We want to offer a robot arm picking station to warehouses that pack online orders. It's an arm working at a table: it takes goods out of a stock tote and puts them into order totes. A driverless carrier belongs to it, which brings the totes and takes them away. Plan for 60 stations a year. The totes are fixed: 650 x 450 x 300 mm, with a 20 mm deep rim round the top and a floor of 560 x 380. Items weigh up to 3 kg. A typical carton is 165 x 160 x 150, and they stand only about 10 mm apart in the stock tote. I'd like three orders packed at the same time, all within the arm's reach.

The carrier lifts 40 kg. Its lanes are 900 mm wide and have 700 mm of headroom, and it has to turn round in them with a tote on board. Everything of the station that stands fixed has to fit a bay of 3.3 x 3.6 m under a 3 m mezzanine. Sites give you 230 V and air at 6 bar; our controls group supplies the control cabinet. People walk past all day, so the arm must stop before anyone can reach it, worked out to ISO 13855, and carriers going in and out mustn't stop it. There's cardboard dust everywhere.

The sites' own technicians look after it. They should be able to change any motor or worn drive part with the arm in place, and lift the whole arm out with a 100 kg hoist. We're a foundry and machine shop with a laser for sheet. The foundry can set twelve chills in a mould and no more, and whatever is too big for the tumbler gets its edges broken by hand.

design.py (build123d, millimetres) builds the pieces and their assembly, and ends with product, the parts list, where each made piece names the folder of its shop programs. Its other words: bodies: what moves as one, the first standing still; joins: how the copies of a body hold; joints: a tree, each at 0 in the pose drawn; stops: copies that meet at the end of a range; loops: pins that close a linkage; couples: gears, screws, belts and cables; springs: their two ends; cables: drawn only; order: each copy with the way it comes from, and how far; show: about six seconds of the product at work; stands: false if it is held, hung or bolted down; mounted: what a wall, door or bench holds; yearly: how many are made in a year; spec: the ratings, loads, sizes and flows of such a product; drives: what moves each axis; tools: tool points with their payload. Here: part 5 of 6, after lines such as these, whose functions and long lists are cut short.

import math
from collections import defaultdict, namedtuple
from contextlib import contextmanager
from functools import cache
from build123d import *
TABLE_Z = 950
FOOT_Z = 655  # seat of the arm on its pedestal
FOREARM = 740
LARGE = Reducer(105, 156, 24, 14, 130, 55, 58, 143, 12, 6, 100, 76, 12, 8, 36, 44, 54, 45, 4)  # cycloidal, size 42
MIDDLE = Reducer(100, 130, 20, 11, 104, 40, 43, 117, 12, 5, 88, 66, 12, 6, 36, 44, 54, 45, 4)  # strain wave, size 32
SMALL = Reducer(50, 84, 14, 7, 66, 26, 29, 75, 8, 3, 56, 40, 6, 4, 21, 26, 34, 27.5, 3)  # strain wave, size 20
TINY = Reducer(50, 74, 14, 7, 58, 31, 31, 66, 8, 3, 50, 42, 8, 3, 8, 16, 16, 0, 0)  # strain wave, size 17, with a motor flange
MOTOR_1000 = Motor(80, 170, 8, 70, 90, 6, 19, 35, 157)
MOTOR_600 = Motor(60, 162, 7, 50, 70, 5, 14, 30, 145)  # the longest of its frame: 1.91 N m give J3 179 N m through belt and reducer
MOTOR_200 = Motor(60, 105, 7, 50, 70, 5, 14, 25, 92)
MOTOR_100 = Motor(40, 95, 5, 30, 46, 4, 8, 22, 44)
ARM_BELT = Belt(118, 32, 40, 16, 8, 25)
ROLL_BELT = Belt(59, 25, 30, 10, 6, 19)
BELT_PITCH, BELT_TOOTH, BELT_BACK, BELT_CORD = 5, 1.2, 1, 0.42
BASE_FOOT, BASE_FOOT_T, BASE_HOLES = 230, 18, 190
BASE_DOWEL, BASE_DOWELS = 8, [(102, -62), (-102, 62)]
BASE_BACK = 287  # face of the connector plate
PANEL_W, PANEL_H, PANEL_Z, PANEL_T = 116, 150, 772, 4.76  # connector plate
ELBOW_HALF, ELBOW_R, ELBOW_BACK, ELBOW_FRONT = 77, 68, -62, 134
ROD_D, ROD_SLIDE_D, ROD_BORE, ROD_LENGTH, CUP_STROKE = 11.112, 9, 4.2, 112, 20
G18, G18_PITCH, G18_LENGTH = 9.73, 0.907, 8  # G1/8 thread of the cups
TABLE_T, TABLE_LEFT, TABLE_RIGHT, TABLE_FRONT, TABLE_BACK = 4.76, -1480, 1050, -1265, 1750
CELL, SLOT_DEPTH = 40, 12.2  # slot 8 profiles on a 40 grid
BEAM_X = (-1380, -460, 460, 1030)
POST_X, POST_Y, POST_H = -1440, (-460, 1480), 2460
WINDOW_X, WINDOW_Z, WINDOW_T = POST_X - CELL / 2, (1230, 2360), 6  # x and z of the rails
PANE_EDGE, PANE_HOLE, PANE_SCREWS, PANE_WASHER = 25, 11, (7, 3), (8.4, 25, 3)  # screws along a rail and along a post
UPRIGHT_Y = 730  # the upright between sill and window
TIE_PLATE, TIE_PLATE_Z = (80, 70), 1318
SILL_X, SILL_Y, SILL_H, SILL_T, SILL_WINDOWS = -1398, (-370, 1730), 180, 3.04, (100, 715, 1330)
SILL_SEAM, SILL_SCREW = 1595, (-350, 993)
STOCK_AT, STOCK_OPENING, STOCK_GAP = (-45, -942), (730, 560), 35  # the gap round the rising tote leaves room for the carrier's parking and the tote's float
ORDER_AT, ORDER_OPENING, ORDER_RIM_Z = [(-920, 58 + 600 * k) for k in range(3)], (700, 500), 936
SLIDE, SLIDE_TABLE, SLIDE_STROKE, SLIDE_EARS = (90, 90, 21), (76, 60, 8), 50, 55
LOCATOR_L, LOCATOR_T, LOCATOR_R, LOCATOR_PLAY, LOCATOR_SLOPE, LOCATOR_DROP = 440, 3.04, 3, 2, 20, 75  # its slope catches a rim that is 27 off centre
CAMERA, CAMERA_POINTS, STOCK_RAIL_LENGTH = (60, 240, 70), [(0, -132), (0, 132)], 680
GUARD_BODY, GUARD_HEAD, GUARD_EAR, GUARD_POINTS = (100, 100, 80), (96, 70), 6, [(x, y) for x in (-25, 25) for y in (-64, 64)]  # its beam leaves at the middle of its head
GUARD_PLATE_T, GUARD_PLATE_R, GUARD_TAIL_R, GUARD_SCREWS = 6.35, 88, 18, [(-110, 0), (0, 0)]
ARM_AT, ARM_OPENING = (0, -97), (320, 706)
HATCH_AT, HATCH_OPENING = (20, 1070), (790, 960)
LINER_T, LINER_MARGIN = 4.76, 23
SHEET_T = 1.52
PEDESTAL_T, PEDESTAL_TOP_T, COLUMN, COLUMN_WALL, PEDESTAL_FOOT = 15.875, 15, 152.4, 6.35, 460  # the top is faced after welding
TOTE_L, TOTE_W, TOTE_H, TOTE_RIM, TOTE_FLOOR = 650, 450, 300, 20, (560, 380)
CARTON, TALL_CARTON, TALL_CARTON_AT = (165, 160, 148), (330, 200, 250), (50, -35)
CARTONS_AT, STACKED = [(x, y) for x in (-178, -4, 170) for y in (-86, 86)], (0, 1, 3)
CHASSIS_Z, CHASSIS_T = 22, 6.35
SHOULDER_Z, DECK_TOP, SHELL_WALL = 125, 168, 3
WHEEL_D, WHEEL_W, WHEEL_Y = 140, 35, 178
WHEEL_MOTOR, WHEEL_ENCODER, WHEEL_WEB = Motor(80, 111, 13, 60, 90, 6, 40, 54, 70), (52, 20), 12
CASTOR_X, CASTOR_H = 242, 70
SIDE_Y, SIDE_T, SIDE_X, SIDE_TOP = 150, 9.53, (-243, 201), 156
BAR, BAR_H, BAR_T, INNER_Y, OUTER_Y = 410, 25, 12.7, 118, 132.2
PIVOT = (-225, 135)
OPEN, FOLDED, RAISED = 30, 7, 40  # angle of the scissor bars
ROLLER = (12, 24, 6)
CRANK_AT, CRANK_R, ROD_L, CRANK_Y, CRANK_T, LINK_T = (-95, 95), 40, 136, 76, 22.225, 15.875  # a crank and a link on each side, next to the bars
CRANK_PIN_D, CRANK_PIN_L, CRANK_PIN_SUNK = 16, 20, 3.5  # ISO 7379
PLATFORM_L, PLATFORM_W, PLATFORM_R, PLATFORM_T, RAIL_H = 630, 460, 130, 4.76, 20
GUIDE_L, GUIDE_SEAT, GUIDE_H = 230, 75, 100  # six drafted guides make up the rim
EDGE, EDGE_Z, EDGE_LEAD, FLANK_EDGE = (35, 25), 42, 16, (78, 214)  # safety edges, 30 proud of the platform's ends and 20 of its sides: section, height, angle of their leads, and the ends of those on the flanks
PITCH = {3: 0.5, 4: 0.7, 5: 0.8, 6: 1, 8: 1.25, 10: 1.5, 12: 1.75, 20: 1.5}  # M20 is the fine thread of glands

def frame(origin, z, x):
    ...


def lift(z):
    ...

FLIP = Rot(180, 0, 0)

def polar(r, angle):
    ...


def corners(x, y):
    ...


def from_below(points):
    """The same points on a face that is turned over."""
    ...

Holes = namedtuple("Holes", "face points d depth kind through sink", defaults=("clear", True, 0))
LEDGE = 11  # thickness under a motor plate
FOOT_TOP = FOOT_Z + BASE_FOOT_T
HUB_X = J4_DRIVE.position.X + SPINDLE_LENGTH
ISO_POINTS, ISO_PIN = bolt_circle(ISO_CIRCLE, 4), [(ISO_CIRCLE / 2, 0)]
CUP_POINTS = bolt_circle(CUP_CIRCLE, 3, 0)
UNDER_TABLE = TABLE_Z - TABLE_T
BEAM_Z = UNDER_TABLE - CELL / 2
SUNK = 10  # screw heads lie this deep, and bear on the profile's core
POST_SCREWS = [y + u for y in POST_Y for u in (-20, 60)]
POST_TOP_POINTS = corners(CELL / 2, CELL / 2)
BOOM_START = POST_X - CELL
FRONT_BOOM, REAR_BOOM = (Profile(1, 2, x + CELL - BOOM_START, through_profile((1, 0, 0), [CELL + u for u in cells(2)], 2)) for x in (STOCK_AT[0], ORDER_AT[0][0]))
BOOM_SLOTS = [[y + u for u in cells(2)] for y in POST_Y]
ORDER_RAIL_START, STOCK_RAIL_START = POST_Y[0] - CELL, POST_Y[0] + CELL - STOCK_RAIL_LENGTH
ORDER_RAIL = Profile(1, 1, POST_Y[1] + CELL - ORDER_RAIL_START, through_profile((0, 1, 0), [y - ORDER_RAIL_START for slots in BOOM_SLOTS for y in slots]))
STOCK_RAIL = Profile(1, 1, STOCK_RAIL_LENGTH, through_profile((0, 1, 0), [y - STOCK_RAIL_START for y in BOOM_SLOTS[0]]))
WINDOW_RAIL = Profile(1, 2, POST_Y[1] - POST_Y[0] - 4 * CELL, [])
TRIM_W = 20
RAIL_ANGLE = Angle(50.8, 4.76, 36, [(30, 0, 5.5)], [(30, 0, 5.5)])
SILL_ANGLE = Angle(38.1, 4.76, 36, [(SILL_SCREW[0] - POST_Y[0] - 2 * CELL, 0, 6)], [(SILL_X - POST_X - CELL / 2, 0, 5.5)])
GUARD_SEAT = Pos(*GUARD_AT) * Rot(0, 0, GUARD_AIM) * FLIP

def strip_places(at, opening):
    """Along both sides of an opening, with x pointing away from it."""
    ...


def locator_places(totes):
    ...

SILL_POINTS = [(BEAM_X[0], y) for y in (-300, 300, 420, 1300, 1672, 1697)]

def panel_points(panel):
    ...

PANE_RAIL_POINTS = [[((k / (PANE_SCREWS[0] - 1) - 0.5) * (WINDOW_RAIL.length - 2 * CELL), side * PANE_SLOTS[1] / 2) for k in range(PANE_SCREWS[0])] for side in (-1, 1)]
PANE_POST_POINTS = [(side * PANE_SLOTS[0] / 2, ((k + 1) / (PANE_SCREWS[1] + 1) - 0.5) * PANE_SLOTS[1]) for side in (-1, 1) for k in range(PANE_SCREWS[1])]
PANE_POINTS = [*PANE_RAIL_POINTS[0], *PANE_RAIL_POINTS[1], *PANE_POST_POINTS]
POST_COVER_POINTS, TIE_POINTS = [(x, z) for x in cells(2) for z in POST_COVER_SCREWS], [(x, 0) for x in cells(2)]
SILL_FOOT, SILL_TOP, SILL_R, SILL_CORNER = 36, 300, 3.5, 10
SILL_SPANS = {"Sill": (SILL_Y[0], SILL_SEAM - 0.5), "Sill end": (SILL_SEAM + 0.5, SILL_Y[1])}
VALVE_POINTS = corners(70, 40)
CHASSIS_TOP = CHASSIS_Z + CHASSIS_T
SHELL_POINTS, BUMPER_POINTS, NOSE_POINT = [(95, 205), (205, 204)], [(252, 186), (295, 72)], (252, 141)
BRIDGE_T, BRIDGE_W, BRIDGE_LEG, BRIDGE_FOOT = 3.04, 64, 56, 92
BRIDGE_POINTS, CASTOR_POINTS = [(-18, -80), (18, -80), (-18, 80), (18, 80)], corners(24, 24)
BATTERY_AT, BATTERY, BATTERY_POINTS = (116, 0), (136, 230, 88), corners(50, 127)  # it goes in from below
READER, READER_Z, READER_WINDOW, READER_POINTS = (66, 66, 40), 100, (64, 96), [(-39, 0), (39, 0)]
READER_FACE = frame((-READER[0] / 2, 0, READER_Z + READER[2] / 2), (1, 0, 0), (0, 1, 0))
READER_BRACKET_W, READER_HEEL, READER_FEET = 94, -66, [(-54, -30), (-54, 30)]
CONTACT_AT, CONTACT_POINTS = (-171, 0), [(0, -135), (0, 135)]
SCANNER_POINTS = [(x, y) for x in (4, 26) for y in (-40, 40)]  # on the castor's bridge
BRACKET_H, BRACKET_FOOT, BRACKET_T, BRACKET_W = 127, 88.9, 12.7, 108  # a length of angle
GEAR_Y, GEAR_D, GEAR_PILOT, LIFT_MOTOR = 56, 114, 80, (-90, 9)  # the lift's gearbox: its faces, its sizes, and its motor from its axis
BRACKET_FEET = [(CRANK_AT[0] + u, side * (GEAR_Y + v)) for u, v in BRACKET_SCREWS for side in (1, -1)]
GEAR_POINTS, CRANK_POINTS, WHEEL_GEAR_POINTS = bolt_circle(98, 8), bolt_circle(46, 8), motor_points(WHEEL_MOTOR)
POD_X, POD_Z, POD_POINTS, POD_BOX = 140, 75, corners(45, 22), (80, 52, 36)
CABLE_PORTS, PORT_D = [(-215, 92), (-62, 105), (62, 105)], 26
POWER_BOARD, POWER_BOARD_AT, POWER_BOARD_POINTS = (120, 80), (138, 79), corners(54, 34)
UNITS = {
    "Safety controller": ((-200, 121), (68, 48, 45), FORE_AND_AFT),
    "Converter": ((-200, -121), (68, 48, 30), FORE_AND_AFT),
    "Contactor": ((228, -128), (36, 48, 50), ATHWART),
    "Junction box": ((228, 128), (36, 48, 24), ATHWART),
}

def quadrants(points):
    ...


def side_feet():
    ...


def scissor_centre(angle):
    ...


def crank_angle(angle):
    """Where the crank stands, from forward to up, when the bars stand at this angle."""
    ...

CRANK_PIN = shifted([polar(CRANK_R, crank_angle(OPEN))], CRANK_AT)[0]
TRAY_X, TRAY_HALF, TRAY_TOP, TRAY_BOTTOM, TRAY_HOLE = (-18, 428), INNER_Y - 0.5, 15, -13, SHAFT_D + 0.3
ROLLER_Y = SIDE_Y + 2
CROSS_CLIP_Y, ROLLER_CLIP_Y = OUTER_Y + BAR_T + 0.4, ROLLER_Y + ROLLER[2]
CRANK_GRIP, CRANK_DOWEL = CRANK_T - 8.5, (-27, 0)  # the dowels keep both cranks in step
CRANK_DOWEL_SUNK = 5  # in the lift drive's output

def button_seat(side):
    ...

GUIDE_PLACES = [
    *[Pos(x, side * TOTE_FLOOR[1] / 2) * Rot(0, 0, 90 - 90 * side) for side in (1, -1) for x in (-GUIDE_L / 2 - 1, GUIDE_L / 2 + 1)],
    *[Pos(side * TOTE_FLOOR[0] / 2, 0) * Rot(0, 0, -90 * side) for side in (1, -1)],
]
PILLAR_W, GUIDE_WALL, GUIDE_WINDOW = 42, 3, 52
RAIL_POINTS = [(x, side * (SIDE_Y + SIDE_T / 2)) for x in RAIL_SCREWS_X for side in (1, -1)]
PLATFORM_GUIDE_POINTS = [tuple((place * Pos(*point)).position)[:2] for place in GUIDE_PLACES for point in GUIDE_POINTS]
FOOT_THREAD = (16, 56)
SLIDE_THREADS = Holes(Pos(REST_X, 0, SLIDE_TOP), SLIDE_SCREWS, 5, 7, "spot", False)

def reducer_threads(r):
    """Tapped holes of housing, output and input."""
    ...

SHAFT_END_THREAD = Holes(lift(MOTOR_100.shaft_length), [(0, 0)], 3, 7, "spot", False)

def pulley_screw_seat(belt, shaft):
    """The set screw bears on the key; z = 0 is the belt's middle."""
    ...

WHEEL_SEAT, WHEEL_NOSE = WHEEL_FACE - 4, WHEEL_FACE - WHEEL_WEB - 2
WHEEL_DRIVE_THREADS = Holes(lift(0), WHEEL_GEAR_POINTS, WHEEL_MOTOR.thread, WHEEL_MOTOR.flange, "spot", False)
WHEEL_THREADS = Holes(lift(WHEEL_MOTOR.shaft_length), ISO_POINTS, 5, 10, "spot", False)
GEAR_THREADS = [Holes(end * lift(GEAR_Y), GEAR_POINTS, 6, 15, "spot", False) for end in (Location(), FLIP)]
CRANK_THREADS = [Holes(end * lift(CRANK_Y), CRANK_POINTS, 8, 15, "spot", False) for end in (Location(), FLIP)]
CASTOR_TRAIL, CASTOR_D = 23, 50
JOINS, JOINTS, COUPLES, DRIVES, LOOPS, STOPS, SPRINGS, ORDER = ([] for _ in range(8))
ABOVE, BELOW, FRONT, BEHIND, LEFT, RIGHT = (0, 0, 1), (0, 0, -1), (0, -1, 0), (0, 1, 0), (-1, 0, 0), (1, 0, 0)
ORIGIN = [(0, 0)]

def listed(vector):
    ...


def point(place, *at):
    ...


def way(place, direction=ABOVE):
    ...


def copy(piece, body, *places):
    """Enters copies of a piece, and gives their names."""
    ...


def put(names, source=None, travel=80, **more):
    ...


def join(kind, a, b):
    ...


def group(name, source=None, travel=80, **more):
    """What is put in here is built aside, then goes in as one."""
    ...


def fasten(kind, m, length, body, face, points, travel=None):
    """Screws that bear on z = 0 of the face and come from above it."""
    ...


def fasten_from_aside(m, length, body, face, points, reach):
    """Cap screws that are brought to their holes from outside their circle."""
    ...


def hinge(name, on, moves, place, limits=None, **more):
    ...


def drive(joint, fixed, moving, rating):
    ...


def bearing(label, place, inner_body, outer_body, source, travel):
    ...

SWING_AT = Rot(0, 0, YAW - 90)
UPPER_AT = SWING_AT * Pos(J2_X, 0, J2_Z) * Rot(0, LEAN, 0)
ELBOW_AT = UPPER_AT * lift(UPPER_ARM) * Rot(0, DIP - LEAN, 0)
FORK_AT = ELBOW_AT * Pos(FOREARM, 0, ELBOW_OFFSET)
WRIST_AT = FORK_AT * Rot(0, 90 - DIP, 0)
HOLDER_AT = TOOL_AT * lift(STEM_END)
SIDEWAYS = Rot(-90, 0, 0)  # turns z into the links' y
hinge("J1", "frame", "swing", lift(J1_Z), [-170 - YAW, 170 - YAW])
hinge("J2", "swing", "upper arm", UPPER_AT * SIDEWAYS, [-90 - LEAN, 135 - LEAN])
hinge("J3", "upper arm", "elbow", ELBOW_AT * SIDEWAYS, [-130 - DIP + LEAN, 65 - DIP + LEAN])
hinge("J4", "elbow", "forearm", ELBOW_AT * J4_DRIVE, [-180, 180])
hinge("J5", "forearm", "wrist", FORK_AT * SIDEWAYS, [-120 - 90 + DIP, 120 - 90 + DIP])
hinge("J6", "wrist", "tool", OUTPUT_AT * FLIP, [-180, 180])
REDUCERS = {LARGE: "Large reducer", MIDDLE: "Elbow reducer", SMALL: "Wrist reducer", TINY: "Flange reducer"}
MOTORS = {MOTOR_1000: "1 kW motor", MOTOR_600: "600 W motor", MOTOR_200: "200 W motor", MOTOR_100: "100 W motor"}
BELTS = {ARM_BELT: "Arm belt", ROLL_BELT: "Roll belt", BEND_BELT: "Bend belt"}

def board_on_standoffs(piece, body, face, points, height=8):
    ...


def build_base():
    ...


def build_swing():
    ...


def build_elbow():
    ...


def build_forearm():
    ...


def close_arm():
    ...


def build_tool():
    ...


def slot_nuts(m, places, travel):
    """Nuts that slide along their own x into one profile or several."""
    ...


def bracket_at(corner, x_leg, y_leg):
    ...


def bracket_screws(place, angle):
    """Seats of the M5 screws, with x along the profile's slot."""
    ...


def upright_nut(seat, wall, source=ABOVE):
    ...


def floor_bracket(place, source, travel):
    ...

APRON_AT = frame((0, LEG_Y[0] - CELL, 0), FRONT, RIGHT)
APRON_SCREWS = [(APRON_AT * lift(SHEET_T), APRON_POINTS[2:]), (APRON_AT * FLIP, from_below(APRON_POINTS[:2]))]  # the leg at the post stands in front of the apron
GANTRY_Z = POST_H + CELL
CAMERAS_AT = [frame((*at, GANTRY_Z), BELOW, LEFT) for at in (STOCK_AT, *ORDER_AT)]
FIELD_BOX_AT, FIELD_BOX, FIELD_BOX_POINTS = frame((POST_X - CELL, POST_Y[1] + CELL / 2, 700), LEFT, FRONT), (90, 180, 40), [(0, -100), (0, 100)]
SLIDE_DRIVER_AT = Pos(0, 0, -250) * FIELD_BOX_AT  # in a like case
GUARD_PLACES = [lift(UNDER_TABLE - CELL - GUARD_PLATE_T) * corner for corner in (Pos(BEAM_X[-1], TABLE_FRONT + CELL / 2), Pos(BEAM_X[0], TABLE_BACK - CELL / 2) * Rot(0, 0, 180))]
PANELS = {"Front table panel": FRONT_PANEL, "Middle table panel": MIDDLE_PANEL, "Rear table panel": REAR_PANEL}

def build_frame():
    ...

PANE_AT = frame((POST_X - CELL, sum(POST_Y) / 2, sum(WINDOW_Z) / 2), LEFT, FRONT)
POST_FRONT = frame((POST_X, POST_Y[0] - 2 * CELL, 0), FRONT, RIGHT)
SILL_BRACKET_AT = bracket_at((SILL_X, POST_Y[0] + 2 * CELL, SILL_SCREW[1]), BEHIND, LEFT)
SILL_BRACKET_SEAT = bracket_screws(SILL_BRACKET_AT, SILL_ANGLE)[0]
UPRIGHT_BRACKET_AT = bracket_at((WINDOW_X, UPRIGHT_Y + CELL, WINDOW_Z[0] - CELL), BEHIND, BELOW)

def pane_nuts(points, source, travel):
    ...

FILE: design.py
def dress_post():
    """The near post's cover and tie plate, and the nut for the bracket that holds the sill's end."""
    for piece, face, t, points, length in (("Post cover", POST_FRONT, SHEET_T, POST_COVER_POINTS, 12), ("Tie plate", POST_FRONT * Pos(0, TIE_PLATE_Z), LINER_T, TIE_POINTS, 14)):
        slot_nuts(5, [frame(point(face, *at, 0), FRONT, ABOVE) for at in points], POST_H)
        put(copy(piece, "frame", face), FRONT, 30)
        fasten("Button", 5, length, "frame", face * lift(t), points)
    slot_nuts(5, [upright_nut(SILL_BRACKET_SEAT, SILL_ANGLE.wall)], POST_H)


def build_window():
    put(copy("Post", "frame", *[Pos(POST_X, y) for y in POST_Y]), LEFT, 30)
    slot_nuts(8, [frame((POST_X + CELL, y, BEAM_Z), RIGHT, ABOVE) for y in POST_SCREWS], POST_H)
    fasten("Countersunk", 8, 40, "frame", frame((BEAM_X[0] + CELL / 2 - SUNK, 0, BEAM_Z), RIGHT, BEHIND), [(y, 0) for y in POST_SCREWS])
    floor_bracket(bracket_at((POST_X, POST_Y[1] + 2 * CELL, 0), BEHIND, ABOVE), ABOVE, POST_H)
    dress_post()
    ends = [(POST_Y[0] + 2 * CELL, BEHIND), (POST_Y[1] - 2 * CELL, FRONT)]
    bearer = (TABLE_Z + SILL_H - SILL_T - CELL, -1, [])  # carries the sill's top
    for z, side, pane_points in (bearer, *zip(WINDOW_Z, (-1, 1), PANE_RAIL_POINTS)):
        places = [bracket_at((WINDOW_X, y, z + side * CELL), inward, (0, 0, side)) for y, inward in ends]
        seats = [bracket_screws(place, RAIL_ANGLE) for place in places]
        nuts = [upright_nut(on_post, RAIL_ANGLE.wall) for _, on_post in seats]
        if side < 0:
            slot_nuts(5, nuts, POST_H)
        with group(f"window rail {z:.0f}", ABOVE, POST_H - z + 100):
            put(copy("Window rail", "frame", frame((WINDOW_X, ends[0][0], z), BEHIND, LEFT)))
            if pane_points:
                pane_nuts(pane_points, BEHIND, WINDOW_RAIL.length)
            if z == WINDOW_Z[0]:
                slot_nuts(5, [bracket_screws(UPRIGHT_BRACKET_AT, RAIL_ANGLE)[0] * lift(-RAIL_ANGLE.wall)], WINDOW_RAIL.length)
            for place, (on_rail, _) in zip(places, seats):
                slot_nuts(5, [on_rail * lift(-RAIL_ANGLE.wall) * Rot(0, 0, 180)], 60)
                put(copy("Rail bracket", "frame", place), (0, 0, side), 30)
                fasten("Cap", 5, 16, "frame", on_rail, ORIGIN)
        if side > 0:
            slot_nuts(5, nuts, 100)
        for _, on_post in seats:
            fasten("Cap", 5, 16, "frame", on_post, ORIGIN)
    pane_nuts(PANE_POST_POINTS, ABOVE, POST_H)
    put(copy("Window", "frame", PANE_AT), LEFT, 30)
    put(copy("Pane washer", "frame", *[PANE_AT * Pos(*at, WINDOW_T) for at in PANE_POINTS]), LEFT, 20)
    fasten("Button", 8, 20, "frame", PANE_AT * lift(WINDOW_T + PANE_WASHER[2]), PANE_POINTS)

def build_sill():
    put(copy("Sill bracket", "frame", SILL_BRACKET_AT), BEHIND, 30)
    fasten("Cap", 5, 16, "frame", SILL_BRACKET_SEAT, ORIGIN)
    for piece in SILL_SPANS:
        put(copy(piece, "frame", Pos(SILL_X, 0, TABLE_Z)), RIGHT, SILL_TOP + 20)
    fasten("Button", 5, 16, "frame", lift(TABLE_Z + SILL_T), SILL_POINTS)
    face = frame((SILL_X, *SILL_SCREW), RIGHT, BEHIND)
    fasten("Button", 5, 16, "frame", face * lift(SILL_T), ORIGIN)
    put(copy("Lock nut", "frame", face * lift(-SILL_ANGLE.wall) * FLIP), LEFT, 20)
    on_rail, on_upright = bracket_screws(UPRIGHT_BRACKET_AT, RAIL_ANGLE)
    with group("window upright", RIGHT, 80):
        put(copy("Window upright", "frame", Pos(WINDOW_X, UPRIGHT_Y, TABLE_Z + SILL_H)))
        slot_nuts(5, [upright_nut(on_upright, RAIL_ANGLE.wall)], 60)
        put(copy("Rail bracket", "frame", UPRIGHT_BRACKET_AT), BEHIND, 30)
        fasten("Cap", 5, 16, "frame", on_upright, ORIGIN)
    fasten("Cap", 5, 16, "frame", on_rail, ORIGIN)


def build_gantry():
    for piece, face in (("Slide driver", SLIDE_DRIVER_AT), ("Field box", FIELD_BOX_AT)):
        slot_nuts(5, [frame(point(face, *at, 0), LEFT, ABOVE) for at in FIELD_BOX_POINTS], POST_H)
        put(copy(piece, "frame", face), LEFT, 30)
        fasten("Button", 5, 12, "frame", face * lift(3), FIELD_BOX_POINTS)
    for piece, y in zip(("Front boom", "Rear boom"), POST_Y):
        put(copy(piece, "frame", frame((BOOM_START, y, GANTRY_Z - CELL / 2), RIGHT, ABOVE)), ABOVE, 30)
        fasten("Countersunk", 8, 50, "frame", Pos(POST_X, y, GANTRY_Z - SUNK), POST_TOP_POINTS)
    for piece, profile, x, start, slots, cameras in (
        ("Order camera rail", ORDER_RAIL, ORDER_AT[0][0], ORDER_RAIL_START, BOOM_SLOTS[0] + BOOM_SLOTS[1], CAMERAS_AT[1:]),
        ("Stock camera rail", STOCK_RAIL, STOCK_AT[0], STOCK_RAIL_START, BOOM_SLOTS[0], CAMERAS_AT[:1]),
    ):
        slot_nuts(8, [Pos(x, y, GANTRY_Z) for y in slots], FRONT_BOOM.length)
        with group(piece.lower(), ABOVE, 120):
            put(copy(piece, "frame", frame((x, start, GANTRY_Z + CELL / 2), BEHIND, LEFT)))
            slot_nuts(5, [frame(point(place, *at, 0), BELOW, BEHIND) for place in cameras for at in CAMERA_POINTS], profile.length)
            for place in cameras:
                put(copy("Camera", "frame", place), BELOW, 30)
                fasten("Button", 5, 12, "frame", place * lift(3), CAMERA_POINTS)
        fasten("Countersunk", 8, 40, "frame", lift(GANTRY_Z + CELL - SUNK), [(x, y) for y in slots])


def build_table():
    under, top = lift(UNDER_TABLE - LINER_T), lift(TABLE_Z)
    liners = [("Stock surround", [Pos(*STOCK_AT)]), ("Ledge strip", strip_places(ARM_AT, ARM_OPENING)), ("Ledge strip", strip_places(HATCH_AT, HATCH_OPENING))]
    for (piece, panel), (sheet, places), totes in zip(PANELS.items(), liners, ([], ORDER_AT[:1], ORDER_AT[1:])):
        with group(piece.lower(), ABOVE, LOCATOR_DROP + 30):
            put(copy(piece, "frame", lift(UNDER_TABLE)))
            put(copy(sheet, "frame", *[under * place for place in places]), BELOW, 20)
            if totes:
                put(copy("Tote locator", "frame", *[lift(UNDER_TABLE) * place for place in locator_places(totes)]), BELOW, 20)
            fasten("Countersunk", 4, 10, "frame", top, panel.liner_screws)
        fasten("Countersunk", 5, 16, "frame", top, panel_points(panel))
    join("rests", put(copy("Hatch", "frame", Pos(*HATCH_AT, UNDER_TABLE)), ABOVE, 30), ["Ledge strip-3", "Ledge strip-4"])
    build_sill()
    # The trims are bonded with elastic MS polymer glue, which gives as the PVC grows with heat.
    join("glue", put(copy("Edge trim", "frame", frame((TABLE_RIGHT, TABLE_FRONT, UNDER_TABLE - CELL), LEFT, FRONT)), FRONT, 30), ["Front rail-1"])
    join("glue", put(copy("Side trim", "frame", frame((TABLE_LEFT, TABLE_FRONT - TRIM_W, UNDER_TABLE - CELL), BEHIND, LEFT)), LEFT, 30), ["Front table panel-1", "Front rail-1"])


def hang_scanners():
    for place in GUARD_PLACES:
        slot_nuts(5, [place * Pos(*at, GUARD_PLATE_T) * FLIP for at in GUARD_SCREWS], 200)
        put(copy("Scanner plate", "frame", place), BELOW, 30)
        fasten("Cap", 5, 16, "frame", place * FLIP, GUARD_SCREWS)
        put(copy("Area scanner", "frame", place * GUARD_SEAT), BELOW, 30)
        fasten("Button", 5, 12, "frame", place * GUARD_SEAT * lift(GUARD_EAR), GUARD_POINTS)


def build_pedestal():
    with group("pedestal", BEHIND, 1600):
        foot = put(copy("Pedestal foot", "frame", Location()))
        column = put(copy("Pedestal column", "frame", lift(PEDESTAL_T)), ABOVE, 30)
        top = put(copy("Pedestal top", "frame", lift(FOOT_Z - PEDESTAL_TOP_T)), ABOVE, 30)
        join("weld", column, foot + top)
        join("press", put(copy("Base dowel", "frame", *[Pos(*at, FOOT_Z - 10) for at in BASE_DOWELS]), ABOVE, 20), top)


def build_arm():
    with group("arm", path=[[0, 0, 15], [0, -75, 0], [0, 0, 400]]):
        build_base()
        build_swing()
        build_elbow()
        build_forearm()
        close_arm()
        build_tool()
    fasten_from_aside(12, 35, "frame", lift(FOOT_TOP - 1), corners(BASE_HOLES / 2, BASE_HOLES / 2), 300)
    for piece, aside in (("Front arm plate", -240), ("Rear arm plate", 300)):
        join("rests", put(copy(piece, "frame", lift(UNDER_TABLE)), path=[[0, 0, 6], [0, aside, 0], [0, 0, 40]]), ["Ledge strip-1", "Ledge strip-2"])
    put(copy("Apron", "frame", APRON_AT), RIGHT, TABLE_RIGHT - TABLE_LEFT)
    for face, points in APRON_SCREWS:
        fasten("Button", 5, 12, "frame", face, points)


def hang_order_totes():
    for k, at in enumerate(ORDER_AT, 1):
        body, floor = f"order tote {k}", Pos(*at, ORDER_RIM_Z + TOTE_RIM - TOTE_H)
        box = put(copy("Tote", body, floor), ABOVE, TOTE_H + 20)
        if k < len(ORDER_AT):
            join("rests", put(copy("Tall carton", body, floor * Pos(*TALL_CARTON_AT, 4)), ABOVE, TOTE_H + 20), box)
        JOINTS.append({"name": body, "type": "slide", "on": "frame", "moves": body, "at": [*at, ORDER_RIM_Z], "axis": list(ABOVE), "range": [0, TOTE_H + 20], "loose": True})


# ---------------------------------------------------------------- the carrier
CARRIER_AT = Pos(*STOCK_AT)
STAGE = polar(BAR, OPEN)
PLATFORM_Z = PIVOT[1] + 2 * STAGE[1] + RAIL_H
SIDES = {"left": 1, "right": -1}


def on_side(x, z, y=0, side=-1):
    """On the carrier, y from its middle; z points out of that side."""
    return CARRIER_AT * frame((x, side * y, z), (0, side, 0), RIGHT)


def scissor_node(right, level):
    return PIVOT[0] + right * STAGE[0], PIVOT[1] + level * STAGE[1]


def bar_at(start, end, y):
    """A bar from one node to another, with its upper edge up; y is its middle."""
    along = Vector(end[0] - start[0], 0, end[1] - start[1])
    side = -1 if along.X > 0 else 1
    return CARRIER_AT * frame((start[0], y - side * BAR_T / 2, start[1]), (0, side, 0), along)


# Each pair of bars: its body, and its three nodes from the bottom or the top of the lift inward.
LOWER_INNER = ("lower inner scissor", [scissor_node(0, 0), scissor_node(0.5, 0.5), scissor_node(1, 1)])
LOWER_OUTER = ("lower outer scissor", [scissor_node(1, 0), scissor_node(0.5, 0.5), scissor_node(0, 1)])
UPPER_INNER = ("upper inner scissor", [scissor_node(1, 2), scissor_node(0.5, 1.5), scissor_node(0, 1)])
UPPER_OUTER = ("upper outer scissor", [scissor_node(0, 2), scissor_node(0.5, 1.5), scissor_node(1, 1)])
LINK_ANGLE = math.degrees(math.atan2(*[a - b for a, b in zip(scissor_centre(OPEN), CRANK_PIN)][::-1]))
CRANK_FACES = {name: on_side(*CRANK_AT, CRANK_Y, side) * Rot(0, 0, -side * crank_angle(OPEN)) for name, side in SIDES.items()}
LINKS_AT = {name: on_side(*CRANK_PIN, CRANK_Y + CRANK_T + 0.3, side) * Rot(0, 0, -side * LINK_ANGLE) for name, side in SIDES.items()}
LIFT_DRIVE_AT = on_side(*CRANK_AT)
PODS = {"Wheel amplifier": (POD_X, POD_Z, 1), "Lift amplifier": (-POD_X, POD_Z, 1), "Power board": (*POWER_BOARD_AT, -1), "Carrier controller": (-POD_X, POD_Z, -1)}


def pod_face(piece):
    x, z, side = PODS[piece]
    return on_side(x, z, SIDE_Y + SIDE_T, side)


def inner_bar(pair, side, source):
    body, nodes = pair
    return put(copy("Inner bar", body, bar_at(nodes[0], nodes[2], side * (INNER_Y + BAR_T / 2))), source, 60)


def inner_half(pair, end_shaft):
    """The left bar with its three shafts."""
    body, nodes = pair
    bar = inner_bar(pair, 1, None)
    shafts = put(copy(end_shaft, body, on_side(*nodes[0])) + copy("Cross shaft", body, *[on_side(*node) for node in nodes[1:]]), FRONT, 60)
    join("press", bar, shafts)
    return shafts


def outer_bar(pair, side):
    body, nodes = pair
    with group(f"{body} {side}", (0, side, 0), 60):
        bar = put(copy("Outer bar", body, bar_at(nodes[0], nodes[2], side * (OUTER_Y + BAR_T / 2))))
        join("press", put(copy("Flanged bush", body, *[on_side(*node, OUTER_Y, side) for node in nodes[1:]]), (0, -side, 0), 20), bar)
    return bar


def build_scissors():
    lower = inner_half(LOWER_INNER, "Inner pivot")
    bars = [outer_bar(pair, 1) for pair in (LOWER_OUTER, UPPER_OUTER)]
    with group("upper inner scissor", FRONT, 60):
        upper = inner_half(UPPER_INNER, "Inner shaft")
    for name, place in LINKS_AT.items():
        with group(f"{name} link", FRONT, 300):
            link = put(copy("Lift link", f"{name} link", place))
            join("press", put(copy("Link bush", f"{name} link", *[place * Pos(x, 0, (LINK_T - 15) / 2) for x in (0, ROD_L)]), FRONT, 30), link)
    put(copy("Middle tray", "tray", CARRIER_AT * Pos(PIVOT[0], 0, PIVOT[1] + STAGE[1])), FRONT, 300)
    for pair, shafts in ((LOWER_INNER, lower), (UPPER_INNER, upper)):
        join("press", inner_bar(pair, -1, FRONT), shafts)
    ends = [put(copy(piece, body, on_side(*nodes[0])), FRONT, 60) for piece, (body, nodes) in (("Outer shaft", LOWER_OUTER), ("Outer pivot", UPPER_OUTER))]
    for pair, bar, shaft in zip((LOWER_OUTER, UPPER_OUTER), bars, ends):
        join("press", bar + outer_bar(pair, -1), shaft)
    for name, side in SIDES.items():
        out = (0, side, 0)
        put([clip for body, nodes in (LOWER_INNER, UPPER_INNER) for clip in copy("Circlip", body, *[on_side(*node, CROSS_CLIP_Y, side) for node in nodes[1:]])], out, 20)
        for (body, nodes), shaft, roller in ((LOWER_OUTER, ends[0], f"lower {name} roller"), (UPPER_INNER, upper[:1], f"upper {name} roller")):
            place = on_side(*nodes[0], ROLLER_Y, side)
            join("press", bearing("Scissor bearing", place, body, roller, out, 20)[:1], shaft)
            put(copy("Circlip", body, place * lift(ROLLER[2])), out, 20)
            hinge(roller, body, roller, place)


def pivot_bush(plate, body, node, side):
    join("press", put(copy("Pivot bush", body, on_side(*node, SIDE_Y, side)), (0, -side, 0), 20), plate)


def build_side(name, side):
    wheel, seat = f"{name} wheel", on_side(0, WHEEL_D / 2, SIDE_Y, side)
    plate = put(copy("Side frame", "carrier", on_side(0, 0, SIDE_T / 2 - side * (SIDE_Y + SIDE_T / 2) - SIDE_T)))
    pivot_bush(plate, "carrier", PIVOT, side)
    put(copy("Grommet", "carrier", *[on_side(*at, SIDE_Y, side) for at in CABLE_PORTS]), (0, side, 0), 20)
    motor = put(copy("Wheel drive", "carrier", seat * Rot(0, 0, 90 + 90 * side)) + copy("Wheel drive shaft", wheel, seat), (0, -side, 0), 70)
    fasten("Button", WHEEL_MOTOR.thread, 20, "carrier", seat * lift(SIDE_T), WHEEL_GEAR_POINTS)
    put(copy("Wheel hub", wheel, seat) + copy("Wheel tyre", wheel, seat), (0, side, 0), 50)
    fasten("Button", 5, 12, wheel, seat * lift(WHEEL_SEAT), ISO_POINTS)
    hinge(wheel, "carrier", wheel, on_side(0, WHEEL_D / 2, side * WHEEL_Y, 1))
    drive(wheel, *motor, (10, 20, 1600))
    for piece in (piece for piece, (*_, pod_side) in PODS.items() if pod_side == side):
        if piece == "Power board":
            board_on_standoffs(piece, "carrier", pod_face(piece), POWER_BOARD_POINTS)
        else:
            put(copy(piece, "carrier", pod_face(piece)), (0, side, 0), 30)
            fasten("Cap", 3, 10, "carrier", pod_face(piece) * lift(3), POD_POINTS, 50)


def build_lift():
    build_scissors()
    deck = CARRIER_AT * lift(PLATFORM_Z)
    for name, side in SIDES.items():
        with group(f"{name} side", (0, side, 0), 160):
            build_side(name, side)
        with group(f"{name} rail", (0, side, 0), 30):
            rail = put(copy("Platform rail", "platform", on_side(0, PLATFORM_Z - RAIL_H, -SIDE_T / 2 - side * (SIDE_Y + SIDE_T / 2))))
            pivot_bush(rail, "platform", UPPER_OUTER[1][0], side)
    with group("platform", ABOVE, 30):
        put(copy("Platform", "platform", deck))
        put(copy("Tote guide", "platform", *[deck * lift(PLATFORM_T) * place for place in GUIDE_PLACES]), ABOVE, 30)
        fasten("Cap", 4, 8, "platform", deck * lift(PLATFORM_T + GUIDE_WALL), PLATFORM_GUIDE_POINTS, GUIDE_H + 10)
    fasten("Countersunk", 5, 16, "platform", deck * lift(PLATFORM_T), RAIL_POINTS)


def build_chassis():
    top, under = CARRIER_AT * lift(CHASSIS_TOP), CARRIER_AT * lift(CHASSIS_Z) * FLIP
    put(copy("Chassis", "carrier", CARRIER_AT * lift(CHASSIS_Z)))
    for name, kind, angle in (("front castor", "Sprung castor", 0), ("rear castor", "Castor", 180)):  # with one soft castor, the drive wheels stay loaded on an uneven floor
        bridge = CARRIER_AT * Rot(0, 0, angle) * Pos(CASTOR_X, 0)
        place = Pos(bridge.position)
        axle = place * Pos(-CASTOR_TRAIL, 0, CASTOR_D / 2) * SIDEWAYS
        with group(name, ABOVE, 60):
            put(copy("Castor bridge", "carrier", bridge * lift(CHASSIS_TOP)))
            put(copy(f"{kind} plate", "carrier", place) + copy(f"{kind} fork", name, place) + copy(f"{kind} wheel", f"{name} wheel", axle), BELOW, 60)
            fasten("Button", 5, 12, "carrier", place * lift(CASTOR_H - 2) * FLIP, CASTOR_POINTS)
            put(copy("Lock nut", "carrier", *[place * Pos(*at, CASTOR_H + BRIDGE_T) for at in CASTOR_POINTS]), ABOVE, 20)
        fasten("Button", 5, 8, "carrier", place * lift(CHASSIS_TOP + BRIDGE_T), BRIDGE_POINTS)
        board_on_standoffs("Laser scanner", "carrier", bridge * lift(CASTOR_H + BRIDGE_T), SCANNER_POINTS)
        hinge(name, "carrier", name, place * lift(CASTOR_H - 9))
        hinge(f"{name} wheel", name, f"{name} wheel", axle)
    for piece, face, points in (*[(piece, top * Pos(*at), points) for piece, (at, _, points) in UNITS.items()], ("Charging contacts", under * Pos(*CONTACT_AT), CONTACT_POINTS)):
        put(copy(piece, "carrier", face), way(face), 100)
        fasten("Button", 4, 8, "carrier", face * lift(3), points)
    with group("code reader", ABOVE, 60):
        put(copy("Reader bracket", "carrier", top))
        put(copy("Code reader", "carrier", CARRIER_AT * READER_FACE), RIGHT, 30)
        fasten("Button", 4, 6, "carrier", CARRIER_AT * READER_FACE * lift(3), READER_POINTS)
    fasten("Button", 4, 8, "carrier", top * lift(BRIDGE_T), READER_FEET)
    with group("lift drive", ABOVE, 140):
        motor = put(copy("Lift drive", "carrier", LIFT_DRIVE_AT) + copy("Lift drive output", "crank", CRANK_FACES["right"] * lift(-CRANK_Y)))
        for name, side in SIDES.items():
            out, face = (0, side, 0), CRANK_FACES[name]
            put(copy("Lift bracket", "carrier", CARRIER_AT * bracket_at((CRANK_AT[0], side * GEAR_Y, CHASSIS_TOP), out, ABOVE)), out, 40)
            fasten("Cap", 6, 25, "carrier", on_side(*CRANK_AT, GEAR_Y + BRACKET_T, side), GEAR_POINTS)
            join("press", put(copy("Dowel", "crank", face * Pos(*CRANK_DOWEL, -CRANK_DOWEL_SUNK)), out, 20), motor[1:])
            put(copy("Crank", "crank", face), out, 20)
            fasten("Cap", 8, 25, "crank", face * lift(CRANK_GRIP), CRANK_POINTS)
    fasten("Countersunk", 6, 16, "carrier", under, from_below(BRACKET_FEET))
    drive("lift", *motor, (230, 450, 110))


CARRIER_ENDS = {"Front deck": CARRIER_AT, "Rear deck": CARRIER_AT * Rot(0, 0, 180)}


def build_carrier():
    under = CARRIER_AT * lift(CHASSIS_Z) * FLIP
    build_chassis()
    with group("lift", ABOVE, 160):
        build_lift()
    fasten("Countersunk", 5, 16, "carrier", under, side_feet())
    for face in CRANK_FACES.values():
        put(copy("Crank pin", "crank", face * Pos(CRANK_R, 0, CRANK_T - CRANK_PIN_SUNK + CRANK_PIN_L)), way(face), 120)
    for deck, end in CARRIER_ENDS.items():
        with group(deck.lower(), path=[[0, 0, 120], listed(Vector(way(end, RIGHT)) * 150)]):
            put(copy(deck, "carrier", end))
            bumpers = put(copy("Left bumper", "carrier", end) + copy("Right bumper", "carrier", end), BELOW, 30)
            fasten("Tapping", 3.5, 13, "carrier", end * lift(SHOULDER_Z - 4) * FLIP, [NOSE_POINT, *from_below([NOSE_POINT])], 120)
            join("glue", put(copy("Safety edge", "carrier", end * lift(EDGE_Z)), way(end, RIGHT), 130), bumpers)
            stop, reset = end * button_seat(-1), end * button_seat(1)
            put(copy("Stop button", "carrier", stop) + copy("Stop button head", "carrier", stop), way(stop), 60)
            put(copy("Reset button", "carrier", reset), way(reset), 60)
            for seat in (stop, reset):
                put(copy("Ring nut", "carrier", seat * lift(-10)), way(seat, BELOW), 40)
    for end in CARRIER_ENDS.values():
        for piece, side in (("Left side shell", BEHIND), ("Right side shell", FRONT)):
            shell = put(copy(piece, "carrier", end), way(end, side), 80)
            join("glue", put(copy("Flank safety edge", "carrier", end * lift(EDGE_Z) * (FLIP if side == FRONT else Location())), way(end, side), 30), shell)
    fasten("Tapping", 3.5, 16, "carrier", under, quadrants(SHELL_POINTS + BUMPER_POINTS))
    put(copy("Battery", "carrier", CARRIER_AT * Pos(*BATTERY_AT, CHASSIS_Z - 3)), BELOW, 100)
    fasten("Button", 5, 8, "carrier", under * Pos(*BATTERY_AT, 3), BATTERY_POINTS)


def load_carrier():
    floor = CARRIER_AT * lift(PLATFORM_Z + PLATFORM_T + GUIDE_SEAT)
    stock = put(copy("Tote", "platform", floor), ABOVE, TOTE_H + 20)
    join("rests", stock, [f"Tote guide-{k + 1}" for k in range(len(GUIDE_PLACES))])
    lower = put(copy("Carton", "platform", *[floor * Pos(*at, 4) for at in CARTONS_AT]), ABOVE, TOTE_H + 20)
    upper = put(copy("Carton", "platform", *[floor * Pos(*CARTONS_AT[k], 4 + CARTON[2]) for k in STACKED]), ABOVE, TOTE_H + 20)
    join("rests", lower, stock)
    for one, k in zip(upper, STACKED):
        join("rests", [one], [lower[k]])


build_frame()
build_window()
build_gantry()
build_table()
hang_scanners()
build_pedestal()
with group("carrier", FRONT, 1000):
    build_carrier()
load_carrier()
build_arm()
hang_order_totes()

LIFT_UP, LIFT_DOWN = (round(crank_angle(angle) - crank_angle(OPEN), 1) for angle in (RAISED, FOLDED))
JOINTS.append({"name": "travel", "type": "slide", "on": "frame", "moves": "carrier", "at": point(CARRIER_AT, 0, 0, 0), "axis": list(RIGHT), "range": [-600, 600], "lifts_off": True, "after": {"lift": LIFT_DOWN}})
# The crank works between its dead centres, so the lift can't overrun either end.
hinge("lift", "carrier", "crank", CRANK_FACES["right"], [LIFT_UP, LIFT_DOWN])
for name, place in LINKS_AT.items():
    hinge(f"{name} link", "crank", f"{name} link", place)
for name, on, moves, node in (
    ("lower pivot", "carrier", LOWER_INNER[0], LOWER_INNER[1][0]),
    ("lower cross", LOWER_INNER[0], LOWER_OUTER[0], LOWER_INNER[1][1]),
    ("front knee", LOWER_INNER[0], UPPER_OUTER[0], LOWER_INNER[1][2]),
    ("rear knee", LOWER_OUTER[0], UPPER_INNER[0], LOWER_OUTER[1][2]),
    ("tray", UPPER_INNER[0], "tray", UPPER_INNER[1][2]),
    ("upper pivot", UPPER_OUTER[0], "platform", UPPER_OUTER[1][0]),
):
    hinge(name, on, moves, on_side(*node))
LOOPS += [
    *[{"between": [f"{name} link", LOWER_INNER[0]], "at": point(place, ROD_L, 0, LINK_T / 2), "axis": list(FRONT)} for name, place in LINKS_AT.items()],
    {"between": [UPPER_OUTER[0], UPPER_INNER[0]], "at": point(on_side(*UPPER_INNER[1][1]), 0, 0, 0), "axis": list(FRONT)},
    {"between": ["tray", LOWER_INNER[0]], "type": "slot", "along": list(RIGHT), "at": point(on_side(*LOWER_INNER[1][2]), 0, 0, TRAY_HALF - SHEET_T / 2), "axis": list(FRONT)},
    {"between": ["carrier", "lower right roller"], "type": "slot", "along": list(RIGHT), "at": point(on_side(*LOWER_OUTER[1][0]), 0, 0, ROLLER_Y + 3), "axis": list(FRONT)},
    {"between": ["platform", "upper right roller"], "type": "slot", "along": list(RIGHT), "at": point(on_side(*UPPER_INNER[1][0]), 0, 0, ROLLER_Y + 3), "axis": list(FRONT)},
]


# ================================================================ the product
CAST, BAR_STOCK, EXTRUDED, STEEL, ALLOY_SHEET = "aluminium A356", "aluminium 6061-T6", "aluminium 6063-T6", "mild steel S235", "aluminium 5052-H32"
SILVER, WHITE, BLACK, GREY, BRIGHT = "#c9ced3 paint", "#eef0f2 paint", "#14181c paint", "#6d7a85 paint", "aluminium"
ANODISED = "#14181c anodised"
MADE = {
    (CAST, SILVER): ["Base", "Swing", "Upper arm", "Elbow housing", "Wrist fork", "Wrist body"],
    (CAST, WHITE): ["Swing cover", "Elbow cover", "Wrist cover"],
    (BAR_STOCK, BRIGHT): ["Base sleeve", "Roll sleeve", "Roll hub", "Front collar", "Tool adapter", "Large journal", "Small journal", "Inner bar", "Outer bar", "Lift link"],
    (BAR_STOCK, ANODISED): ["Rear collar", "Forearm tube", "Lift bracket", "Rail bracket", "Floor bracket", "Sill bracket"],
    ("aluminium 7075-T6", ANODISED): ["Tool stem", "Side frame", "Platform rail", "Crank"],
    (EXTRUDED, ANODISED): ["Beam", "Post beam", "Order beam", "Cross rail", "Front rail", "Back rail", "Leg", "Post", "Window rail", "Window upright", "Hanger", "Front boom", "Rear boom", "Order camera rail", "Stock camera rail"],
    (ALLOY_SHEET, BLACK): ["Front table panel", "Middle table panel", "Rear table panel", "Sill", "Sill end", "Post cover", "Valve box", "Chassis", "Platform"],
    (ALLOY_SHEET, BRIGHT): ["Tie plate"],
    (ALLOY_SHEET, SILVER): ["Swing lid", "Connector plate"],
    (ALLOY_SHEET, GREY): ["Front arm plate", "Rear arm plate", "Ledge strip", "Middle tray"],
    (ALLOY_SHEET, "#b9c3cc paint"): ["Hatch", "Apron"],
    (STEEL, BLACK): ["Pedestal foot", "Pedestal column", "Pedestal top", "Scanner plate"],
    (STEEL, "zinc steel"): ["Large motor plate", "Small motor plate", "Castor bridge", "Reader bracket", "Tote locator"],
    ("stainless steel 304", "stainless steel"): ["Stock surround", "Tote rest"],
    ("stainless steel 303", "stainless steel"): ["Tool flange"],
    ("steel C45", "blackened steel"): ["Cup stem"],
    ("alloy steel 42CrMo4", "steel"): ["Cross shaft", "Inner shaft", "Outer shaft", "Inner pivot", "Outer pivot", "Roll spindle"],  # from quenched and tempered bright bar
    ("spring steel", "blackened steel"): ["Cup spring"],
    ("acetal (POM)", "black plastic"): ["Cup holder"],
    ("PVC", "#252d35 plastic"): ["Edge trim", "Side trim"],
    ("PC", "#1c252d plastic"): ["Window"],
    ("rubber NBR", "black rubber"): ["Swing gasket", "Elbow gasket", "Wrist gasket", "Belt hood gasket", "Connector plate gasket", "Swing lid gasket", "Elbow cap gasket"],
    ("PA12", SILVER): ["Elbow cap", "Belt hood"],
    ("PA12", "#9aa5af paint"): ["Left side shell", "Right side shell", "Front deck", "Rear deck"],
    ("PA12", "black plastic"): ["Hose ring", "Wide hose ring", "Hose clamp", "Hose clamp cap", "Left bumper", "Right bumper"],
    ("ABS", "black plastic"): ["Tote guide"],
    ("FR4", "green"): ["Brake board", "Power board"],
}
FOLDERS = {"Front collar": "tube_collar", "Rear collar": "tube_collar"}


def threads(*features, male=False):
    """The tapped holes of a bought part."""
    return [{"male": male, "d": f.d, "pitch": PITCH[f.d], "from": point(f.face, *at, 0), "to": point(f.face, *at, -f.depth)} for f in features for at in f.points]


def thread(d, z0, z1, male=False, pitch=None):
    return {"male": male, "d": d, "pitch": pitch or PITCH[d], "from": [0, 0, z0], "to": [0, 0, z1]}


def bought(name, material, finish, grams, tapped_holes=(), **more):
    return {"bought": name, "material": material, "finish": finish, "grams": grams, **({"threads": list(tapped_holes)} if tapped_holes else {}), **more}


def reducer_parts(r, name, grams):
    return {f"{REDUCERS[r]} {part}": bought(name, "steel", "steel", g, threads(*holes)) for part, g, holes in zip(("housing", "output", "input"), grams, reducer_threads(r))}


def motor_parts(m, name, grams):
    looks = (("", "aluminium", "black paint"), (" brake", "steel", "dark grey paint"), (" encoder", "PA6-GF30", "#b5281e plastic"), (" shaft", "steel", "steel"))
    return {MOTORS[m] + part: bought(f"AC servo motor {name}, 3000 rpm, 6000 rpm peak, 24 V brake, absolute encoder", material, finish, g) for (part, material, finish), g in zip(looks, grams)}


def bearing_parts(label, name, grams):
    return {f"{label} {part} ring": bought(name, "bearing steel", "steel", g) for part, g in zip(("inner", "outer"), grams)}


def pulley_part(belt, shaft, grams):
    screw = Holes(pulley_screw_seat(belt, shaft) * lift(1), ORIGIN, 4, 5.9)
    return bought(f"timing pulley T5, {belt.small} teeth, {belt.width} wide, flanged, bore {shaft} with keyway", "aluminium", BRIGHT, grams, threads(screw))


WHEEL_DRIVE = "wheel drive: planetary hub gearbox 9:1 with output flange, 1000 N radial, on a short 80 frame servo motor 48 V 400 W 1.27 Nm with brake and encoder"
LIFT_DRIVE = "geared servo motor 48 V 600 W 1.91 Nm, offset cycloidal 161:1 with an output flange on both sides, brake, absolute encoder"
WHEEL = "drive wheel 140 x 35, polyurethane on aluminium, for an output flange 40 with four M5"
CASTORS = {"Castor": "swivel castor for vehicles, 70 high, wheel 50 x 20, 60 kg", "Sprung castor": "sprung swivel castor for vehicles, 70 high under 100 N, 5 N/mm, 4 travel each way, wheel 50 x 20, 60 kg on its stop"}
REST_SLIDE = f"slide table actuator with DC gear motor, {SLIDE_STROKE} stroke, 24 V 1 A, 250 N at 25 mm/s, self-locking lead screw, with end switches, 500 N and 20 Nm across"
STOP_BUTTON = "low-profile emergency stop button M22, pull release, 2 NC"
STATION_STOP = "emergency stop button in a yellow case 40 wide, for profile, pull release, 2 NC, keyed M12 port"

BOUGHT = {
    **reducer_parts(LARGE, "hollow cycloidal reducer size 42, 105:1, 412 Nm, with main bearings and lip seals", (4900, 1000, 400)),
    **reducer_parts(MIDDLE, "hollow strain wave reducer size 32, 100:1, 137 Nm, with crossed roller bearing and lip seals", (2100, 620, 280)),
    **reducer_parts(SMALL, "hollow strain wave reducer size 20, 50:1, 25 Nm, with crossed roller bearing and lip seals", (580, 170, 50)),
    **reducer_parts(TINY, "strain wave reducer size 17, 50:1, 16 Nm, with crossed roller bearing and lip seals", (400, 130, 20)),
    **motor_parts(MOTOR_1000, "1 kW 3.2 Nm", (2680, 650, 130, 145)),
    **motor_parts(MOTOR_600, "600 W 1.91 Nm", (1640, 400, 90, 72)),
    **motor_parts(MOTOR_200, "200 W 0.64 Nm", (870, 290, 80, 66)),
    **motor_parts(MOTOR_100, "100 W 0.32 Nm", (480, 160, 40, 20)),
    "1 kW motor pulley": pulley_part(ARM_BELT, 19, 105),
    "600 W motor pulley": pulley_part(ARM_BELT, 14, 105),
    "200 W motor pulley": pulley_part(ROLL_BELT, 14, 45),
    "Large reducer pulley": bought("timing pulley T5, 40 teeth, 16 wide, flange mounted", "aluminium", BRIGHT, 75),
    "Small reducer pulley": bought("timing pulley T5, 30 teeth, 10 wide, flange mounted", "aluminium", BRIGHT, 30),
    **{label: bought(f"timing belt {belt.width} T5 / {belt.teeth * BELT_PITCH}", "rubber", "black rubber", round(belt.teeth * belt.width * 0.012), flexible=True) for belt, label in BELTS.items()},
    **bearing_parts("Large bearing", "sealed ball bearing 6816, 80 x 100 x 10", (65, 85)),
    **bearing_parts("Small bearing", "sealed ball bearing 6808, 40 x 52 x 7", (14, 19)),
    **bearing_parts("Roll bearing", "sealed ball bearing 6812, 60 x 78 x 10", (45, 60)),
    **bearing_parts("Scissor bearing", "sealed ball bearing 6901, 12 x 24 x 6", (4, 7)),
    **{f"{label} wave washer": bought(f"wave spring washer for a {d} shaft, 3 high when free, {force} N at 1.5", "spring steel", "blackened steel", grams, flexible=True) for label, d, force, grams in (("Large", 80, 150, 3), ("Small", 40, 60, 1), ("Roll", 60, 110, 2))},
    "Loom connector": bought("bulkhead connector M20 x 1.5 with keyed plug, 20 crimp contacts, 250 V 5 A", "PA6", "black plastic", 16, [thread(20, 0, -LEDGE, True)]),
    "Base connector": bought("power inlet from the controller: hybrid connector for three servo axes, 250 V 16 A, keyed, with earth", "aluminium", "grey paint", 90),
    "Conduit gland": bought("conduit gland M20 x 1.5 for 20 mm conduit", "PA6", "black plastic", 9, [thread(20, 0, -9, True)]),
    "Standoff": bought("hexagon standoff M3 x 8, male and female", "brass", "brass", 2, [thread(3, 0, -5, True), thread(3, 8, 2)]),
    "Washer": {"bought": "ISO7089 M8"},
    "Hood strip": bought("self-adhesive foam rubber strip, 3 wide, 4 thick when free, 265 long", "rubber EPDM", "black rubber", 1, flexible=True),
    "Dowel": {"bought": "ISO2338 5x10"},
    "Stem dowel": {"bought": "ISO2338 4x12"},
    "Base dowel": {"bought": "ISO2338 8x20"},
    "Stop pin": bought("hardened dowel pin ISO 8734 10 x 40", "steel", "steel", 24),
    "Tube pin": bought("slotted spring pin ISO 8752 5 x 8", "spring steel", "blackened steel", 0.8),
    "Stem pin": bought("slotted spring pin ISO 8752 3 x 8", "spring steel", "blackened steel", 0.3),
    "Lock nut": {"bought": "ISO7040 M5"},
    "Foot nut": {"bought": "ISO4035 M8"},
    "Swivel screw": bought("shoulder screw ISO 7379 8 x 20, M6", "steel", "blackened steel", 16, [thread(6, -20, -31, True)]),
    "Crank pin": bought("shoulder screw ISO 7379 16 x 20, M12", "steel", "blackened steel", 82, [thread(12, -20, -38, True)]),
    "Push-in fitting": bought("push-in pneumatic fitting M5, 6 mm tube, straight, 10 bar", "brass", "black plastic", 6, [thread(5, 0, -4, True)]),
    "Cup fitting": bought("barbed suction cup fitting G1/8 female, the cup maker's for these cups", "aluminium", ANODISED, 5, [thread(G18, 0, G18_LENGTH + 1.5, pitch=G18_PITCH)]),
    "Large cup": bought("bellows suction cup 50 mm, 1.5 folds, silicone", "silicone", "#2cc62c rubber", 14),
    "Small cup": bought("bellows suction cup 40 mm, 2.5 folds, silicone", "silicone", "#2a5cff rubber", 9),
    **{f"Slot nut M{m}": bought(f"T-slot nut for profile, slot 8, M{m}, with earthing teeth that pierce the anodising", "steel", "zinc steel", 11, [thread(m, -3.1, -10.7)]) for m in (5, 8)},
    "Levelling foot": bought("levelling foot M8 x 40, base 40", "steel", "black plastic", 45, [thread(8, *FOOT_THREAD, True)]),
    "Pane washer": bought("glazing washer 8.4 x 25, stainless with bonded EPDM, 3 thick when tight", "stainless steel", "stainless steel", 5),
    "Earth lug": bought("ring terminal M5 with toothed washer, 2.5 mm2", "copper", "zinc steel", 2),
    "Contact washer": bought("toothed earthing washer for anodised profile, 5.3 x 15", "stainless steel", "stainless steel", 2),
    "Rest slide": bought(REST_SLIDE, "aluminium", ANODISED, 760),
    "Rest slide table": bought(REST_SLIDE, "steel", "steel", 330, threads(SLIDE_THREADS)),
    "Camera": bought("3D camera with projector and light, range 1 to 2 m, power over Ethernet, 25 W", "aluminium", "black paint", 1300),
    "Field box": bought("field box 24 V 12 A: Ethernet switch with four powered ports, and a plain port with 24 V 8 A passed on", "aluminium", "grey paint", 700),
    "Slide driver": bought("six-axis driver for electric slides on Ethernet, 24 V, 6 x 1.5 A, with safe torque off, each axis with its own reversing output, end switch inputs and keyed M12 port", "aluminium", "grey paint", 650),
    "Area scanner": bought("safety laser scanner for area guarding on its mounting base, 275 degrees, 5.5 m protective field, 70 mm resolution, answers in 0.1 s, two outputs, PL d, 24 V 8 W", "aluminium", "#e6b800 paint", 1500),
    "Station stop button": bought(STATION_STOP, "PA6", "#e6b800 plastic", 130),
    "Station stop button head": bought(STATION_STOP, "PA6", "#b3141e plastic", 6),
    "Station safety controller": bought("two-channel safety controller in a sealed case, four keyed M12 inputs, manual reset, three safe outputs with a delay, PL e, 24 V 5 W", "aluminium", "#e6b800 paint", 700),
    "Air inlet": bought("air service unit G1/4: lockable shut-off valve, filter and regulator, 6 bar", "aluminium", "grey paint", 420),
    "Valve terminal": bought("vacuum terminal, 3 ejectors with valves and vacuum switches, 24 V 6 W", "aluminium", BRIGHT, 900, threads(Holes(FLIP, VALVE_POINTS, 4, 10))),
    "Tote": bought("tote 650 x 450 x 300", "PP", "#aab3bb plastic", 2900, prop=True),
    "Carton": bought("carton of goods 165 x 160 x 148", "card", "#d5dade paint", 800, prop=True),
    "Tall carton": bought("carton of goods 330 x 200 x 250", "card", "#c3cad0 paint", 1200, prop=True),
    "Wheel drive": bought(WHEEL_DRIVE, "aluminium", "black paint", 2600, threads(WHEEL_DRIVE_THREADS)),
    "Wheel drive shaft": bought(WHEEL_DRIVE, "steel", "steel", 230, threads(WHEEL_THREADS)),
    "Wheel hub": bought(WHEEL, "aluminium", ANODISED, 430),
    "Wheel tyre": bought(WHEEL, "polyurethane", "black rubber", 160),
    "Lift drive": bought(LIFT_DRIVE, "steel", "black paint", 6400, threads(*GEAR_THREADS)),
    "Lift drive output": bought(LIFT_DRIVE, "steel", "steel", 1900, threads(*CRANK_THREADS)),
    **{f"{kind} {part}": bought(name, *look) for kind, name in CASTORS.items() for part, *look in (("plate", "steel", "zinc steel", 90), ("fork", "steel", "zinc steel", 80), ("wheel", "PA6", "black plastic", 45))},
    "Flanged bush": bought("plain bearing with flange, PTFE on steel, 12 x 14 x 12", "steel", "bronze", 5),
    "Pivot bush": bought("plain bearing with flange, PTFE on steel, 12 x 14 x 9", "steel", "bronze", 4),
    "Link bush": bought("wrapped composite bush 16 x 18 x 15", "steel", "bronze", 6),
    "Grommet": bought("grommet for a 26 mm hole in a 9.5 mm wall", "rubber", "black rubber", 3),
    "Circlip": bought("shaft circlip DIN 471 12 x 1", "spring steel", "blackened steel", 0.5, flexible=True),
    "Battery": bought("LiFePO4 battery 48 V 12 Ah, 40 A, 80 A for 10 s, with protection, 60 A fuse, thermistor, main switch and switched charging input", "PC-ABS", "black plastic", 5200),
    "Code reader": bought("floor code reader with ring light, 60 degree lens, reads at 100 mm, 48 V 3 W", "aluminium", "black paint", 200),
    "Charging contacts": bought("charging contact strip, 2 poles, 60 V 20 A", "PA6", "black plastic", 110),
    "Wheel amplifier": bought("two-axis servo amplifier 48 V, 2 x 25 A peak, brake outputs, safe torque off", "aluminium", "black paint", 260),
    "Lift amplifier": bought("servo amplifier 48 V, 40 A peak, brake output, safe torque off", "aluminium", "black paint", 240),
    "Carrier controller": bought("vehicle controller with Wi-Fi, gyro and CAN, 48 V 8 W", "aluminium", "black paint", 200),
    "Ring nut": bought("panel nut M22 x 1", "PA6", "black plastic", 2, [thread(22, 0, 5, pitch=1)]),
    "Stop button": bought(STOP_BUTTON, "PA6", "black plastic", 22, [thread(22, 0, -18, True, 1)]),
    "Stop button head": bought(STOP_BUTTON, "PA6", "#b3141e plastic", 6),
    "Reset button": bought("flush push button M22, 1 NO", "PA6", "black plastic", 20, [thread(22, 0, -18, True, 1)]),
    "Laser scanner": bought("safety laser scanner, 270 degrees, 3 m protective field, two outputs, 24 V 4 W", "PC-ABS", "black plastic", 230),
    "Safety edge": bought("self-adhesive safety switching edge 25 x 35 with two moulded corners, 580 long, switches after 4, 20 overtravel, four wires", "rubber EPDM", "black rubber", 260),
    "Flank safety edge": bought("self-adhesive safety switching edge 25 x 35, 136 long, switches after 4, 20 overtravel, four wires", "rubber EPDM", "black rubber", 60),
    "Safety controller": bought("two-channel safety controller with manual reset, contactor monitoring and current-limited outputs, 24 V 3 W", "PA6", "black plastic", 180),
    "Converter": bought("DC converter 48 V to 24 V, 40 W, short-circuit proof", "aluminium", "black paint", 150),
    "Contactor": bought("sealed DC contactor with magnetic blow-out, breaks 100 A at 100 V DC, mirror contact, suppressed coil 24 V 4 W", "PA6", "black plastic", 190),
    "Junction box": bought("passive junction box, six keyed M8 ports and a trunk lead", "PA6", "black plastic", 60),
}
PIECES = {name: {"folder": FOLDERS.get(name, name.lower().replace(" ", "_")), "material": material, "finish": finish} for (material, finish), names in MADE.items() for name in names}
BOUGHT["100 W motor shaft"]["threads"] = threads(SHAFT_END_THREAD)
PIECES["Cup stem"]["threads"] = [thread(G18, ROD_LENGTH - G18_LENGTH + 2, ROD_LENGTH, True, G18_PITCH)]

FRAMES = {"frame": Location(), "swing": SWING_AT, "upper arm": UPPER_AT, "elbow": ELBOW_AT, "forearm": FORK_AT, "wrist": WRIST_AT, "tool": HOLDER_AT, "carrier": CARRIER_AT}
FRAMES.update({f"cup {k}": HOLDER_AT * Pos(*at) for k, at in enumerate(CUP_POINTS, 1)})


def cable(d, *runs, finish="black rubber"):
    """A cable through runs of points, each (body, points in that body's frame)."""
    stations = [(body, Vector(point(FRAMES[body], *at))) for body, *points in runs for at in points]
    chords = [(b - a).normalized() for (_, a), (_, b) in zip(stations, stations[1:])]
    ways = [(before + after).normalized() for before, after in zip(chords[:1] + chords, chords + chords[-1:])]
    return {"d": d, "finish": finish, "through": [[body, listed(at), listed(heading)] for (body, at), heading in zip(stations, ways)]}


def lane(by, *points):
    return [tuple(a + b for a, b in zip(at, by)) for at in points]


def through_base(x, slot):
    """From the connector plate under J1's motor and up through the sleeve, in one of its eight lanes."""
    u, v = polar(10, 45 * slot)
    back = BASE_BACK + PANEL_T - 12
    return [("frame", (x, back, 746), (x, back - 3, 745.7), (x, 256, 722), (x, 254, 702), (x, 228, 680), (x, 120, 680), (x / 2 + u, 30 + v, 730), (u, v, 830), (u, v, 886)), ("swing", (u, v, 975))]


def up_the_arm(axis):
    """J3 to J6 share the way through the swing's far cheek and J2's journal."""
    u = 8 * axis - 36
    return [
        *through_base(-31 + 7 * (axis - 5) if axis > 3 else 38, axis + 1),
        ("swing", *lane((u, 0, 0), (12, -18, 1003), (22, -62, 1025)), *lane((0.7 * u, 0, -0.7 * u), (32, -112, 1085), (62, -134, 1150), (90, -124, 1188), (100, -98, 1198))),
        ("upper arm", *lane((u, 0, 0), (0, -62, 2), (-4, -28, 45), (-14, -20, 140), (-15, -30, 230))),
    ]


def over_the_elbow(axis):
    u = 8 * axis - 40
    return [*up_the_arm(axis), ("upper arm", *lane((u, 0, 0), (-14, -48, 295), (-13, -72, 325), (-12, -98, 372), (-6, -112, 460), (-2, -116, 518), (0, -96, 550)))]


def to_loom_connector(axis):
    return [*over_the_elbow(axis), ("elbow", *lane((0, 0, 6.4 * (axis - 5.5)), (-4, -64, 0), (-24, -46, 1), (ELBOW_BACK + LEDGE, -45, 1)))]


def down_the_forearm(axis):
    """From the loom connector's plug, which is pulled to change J4's belt."""
    u = 6.4 * (axis - 5.5)
    return [
        ("elbow", *lane((0, 0, u), (ELBOW_BACK - 16, -45, 1), (-94, -41, 8), (-109, -24, 24), (-107, -5, 37), (-90, 0, 40), (-50, 0, 40))),
        ("forearm", *lane((0, 0, u), (HUB_X - FOREARM, 0, 0), (-450, 0, 0))),
    ]
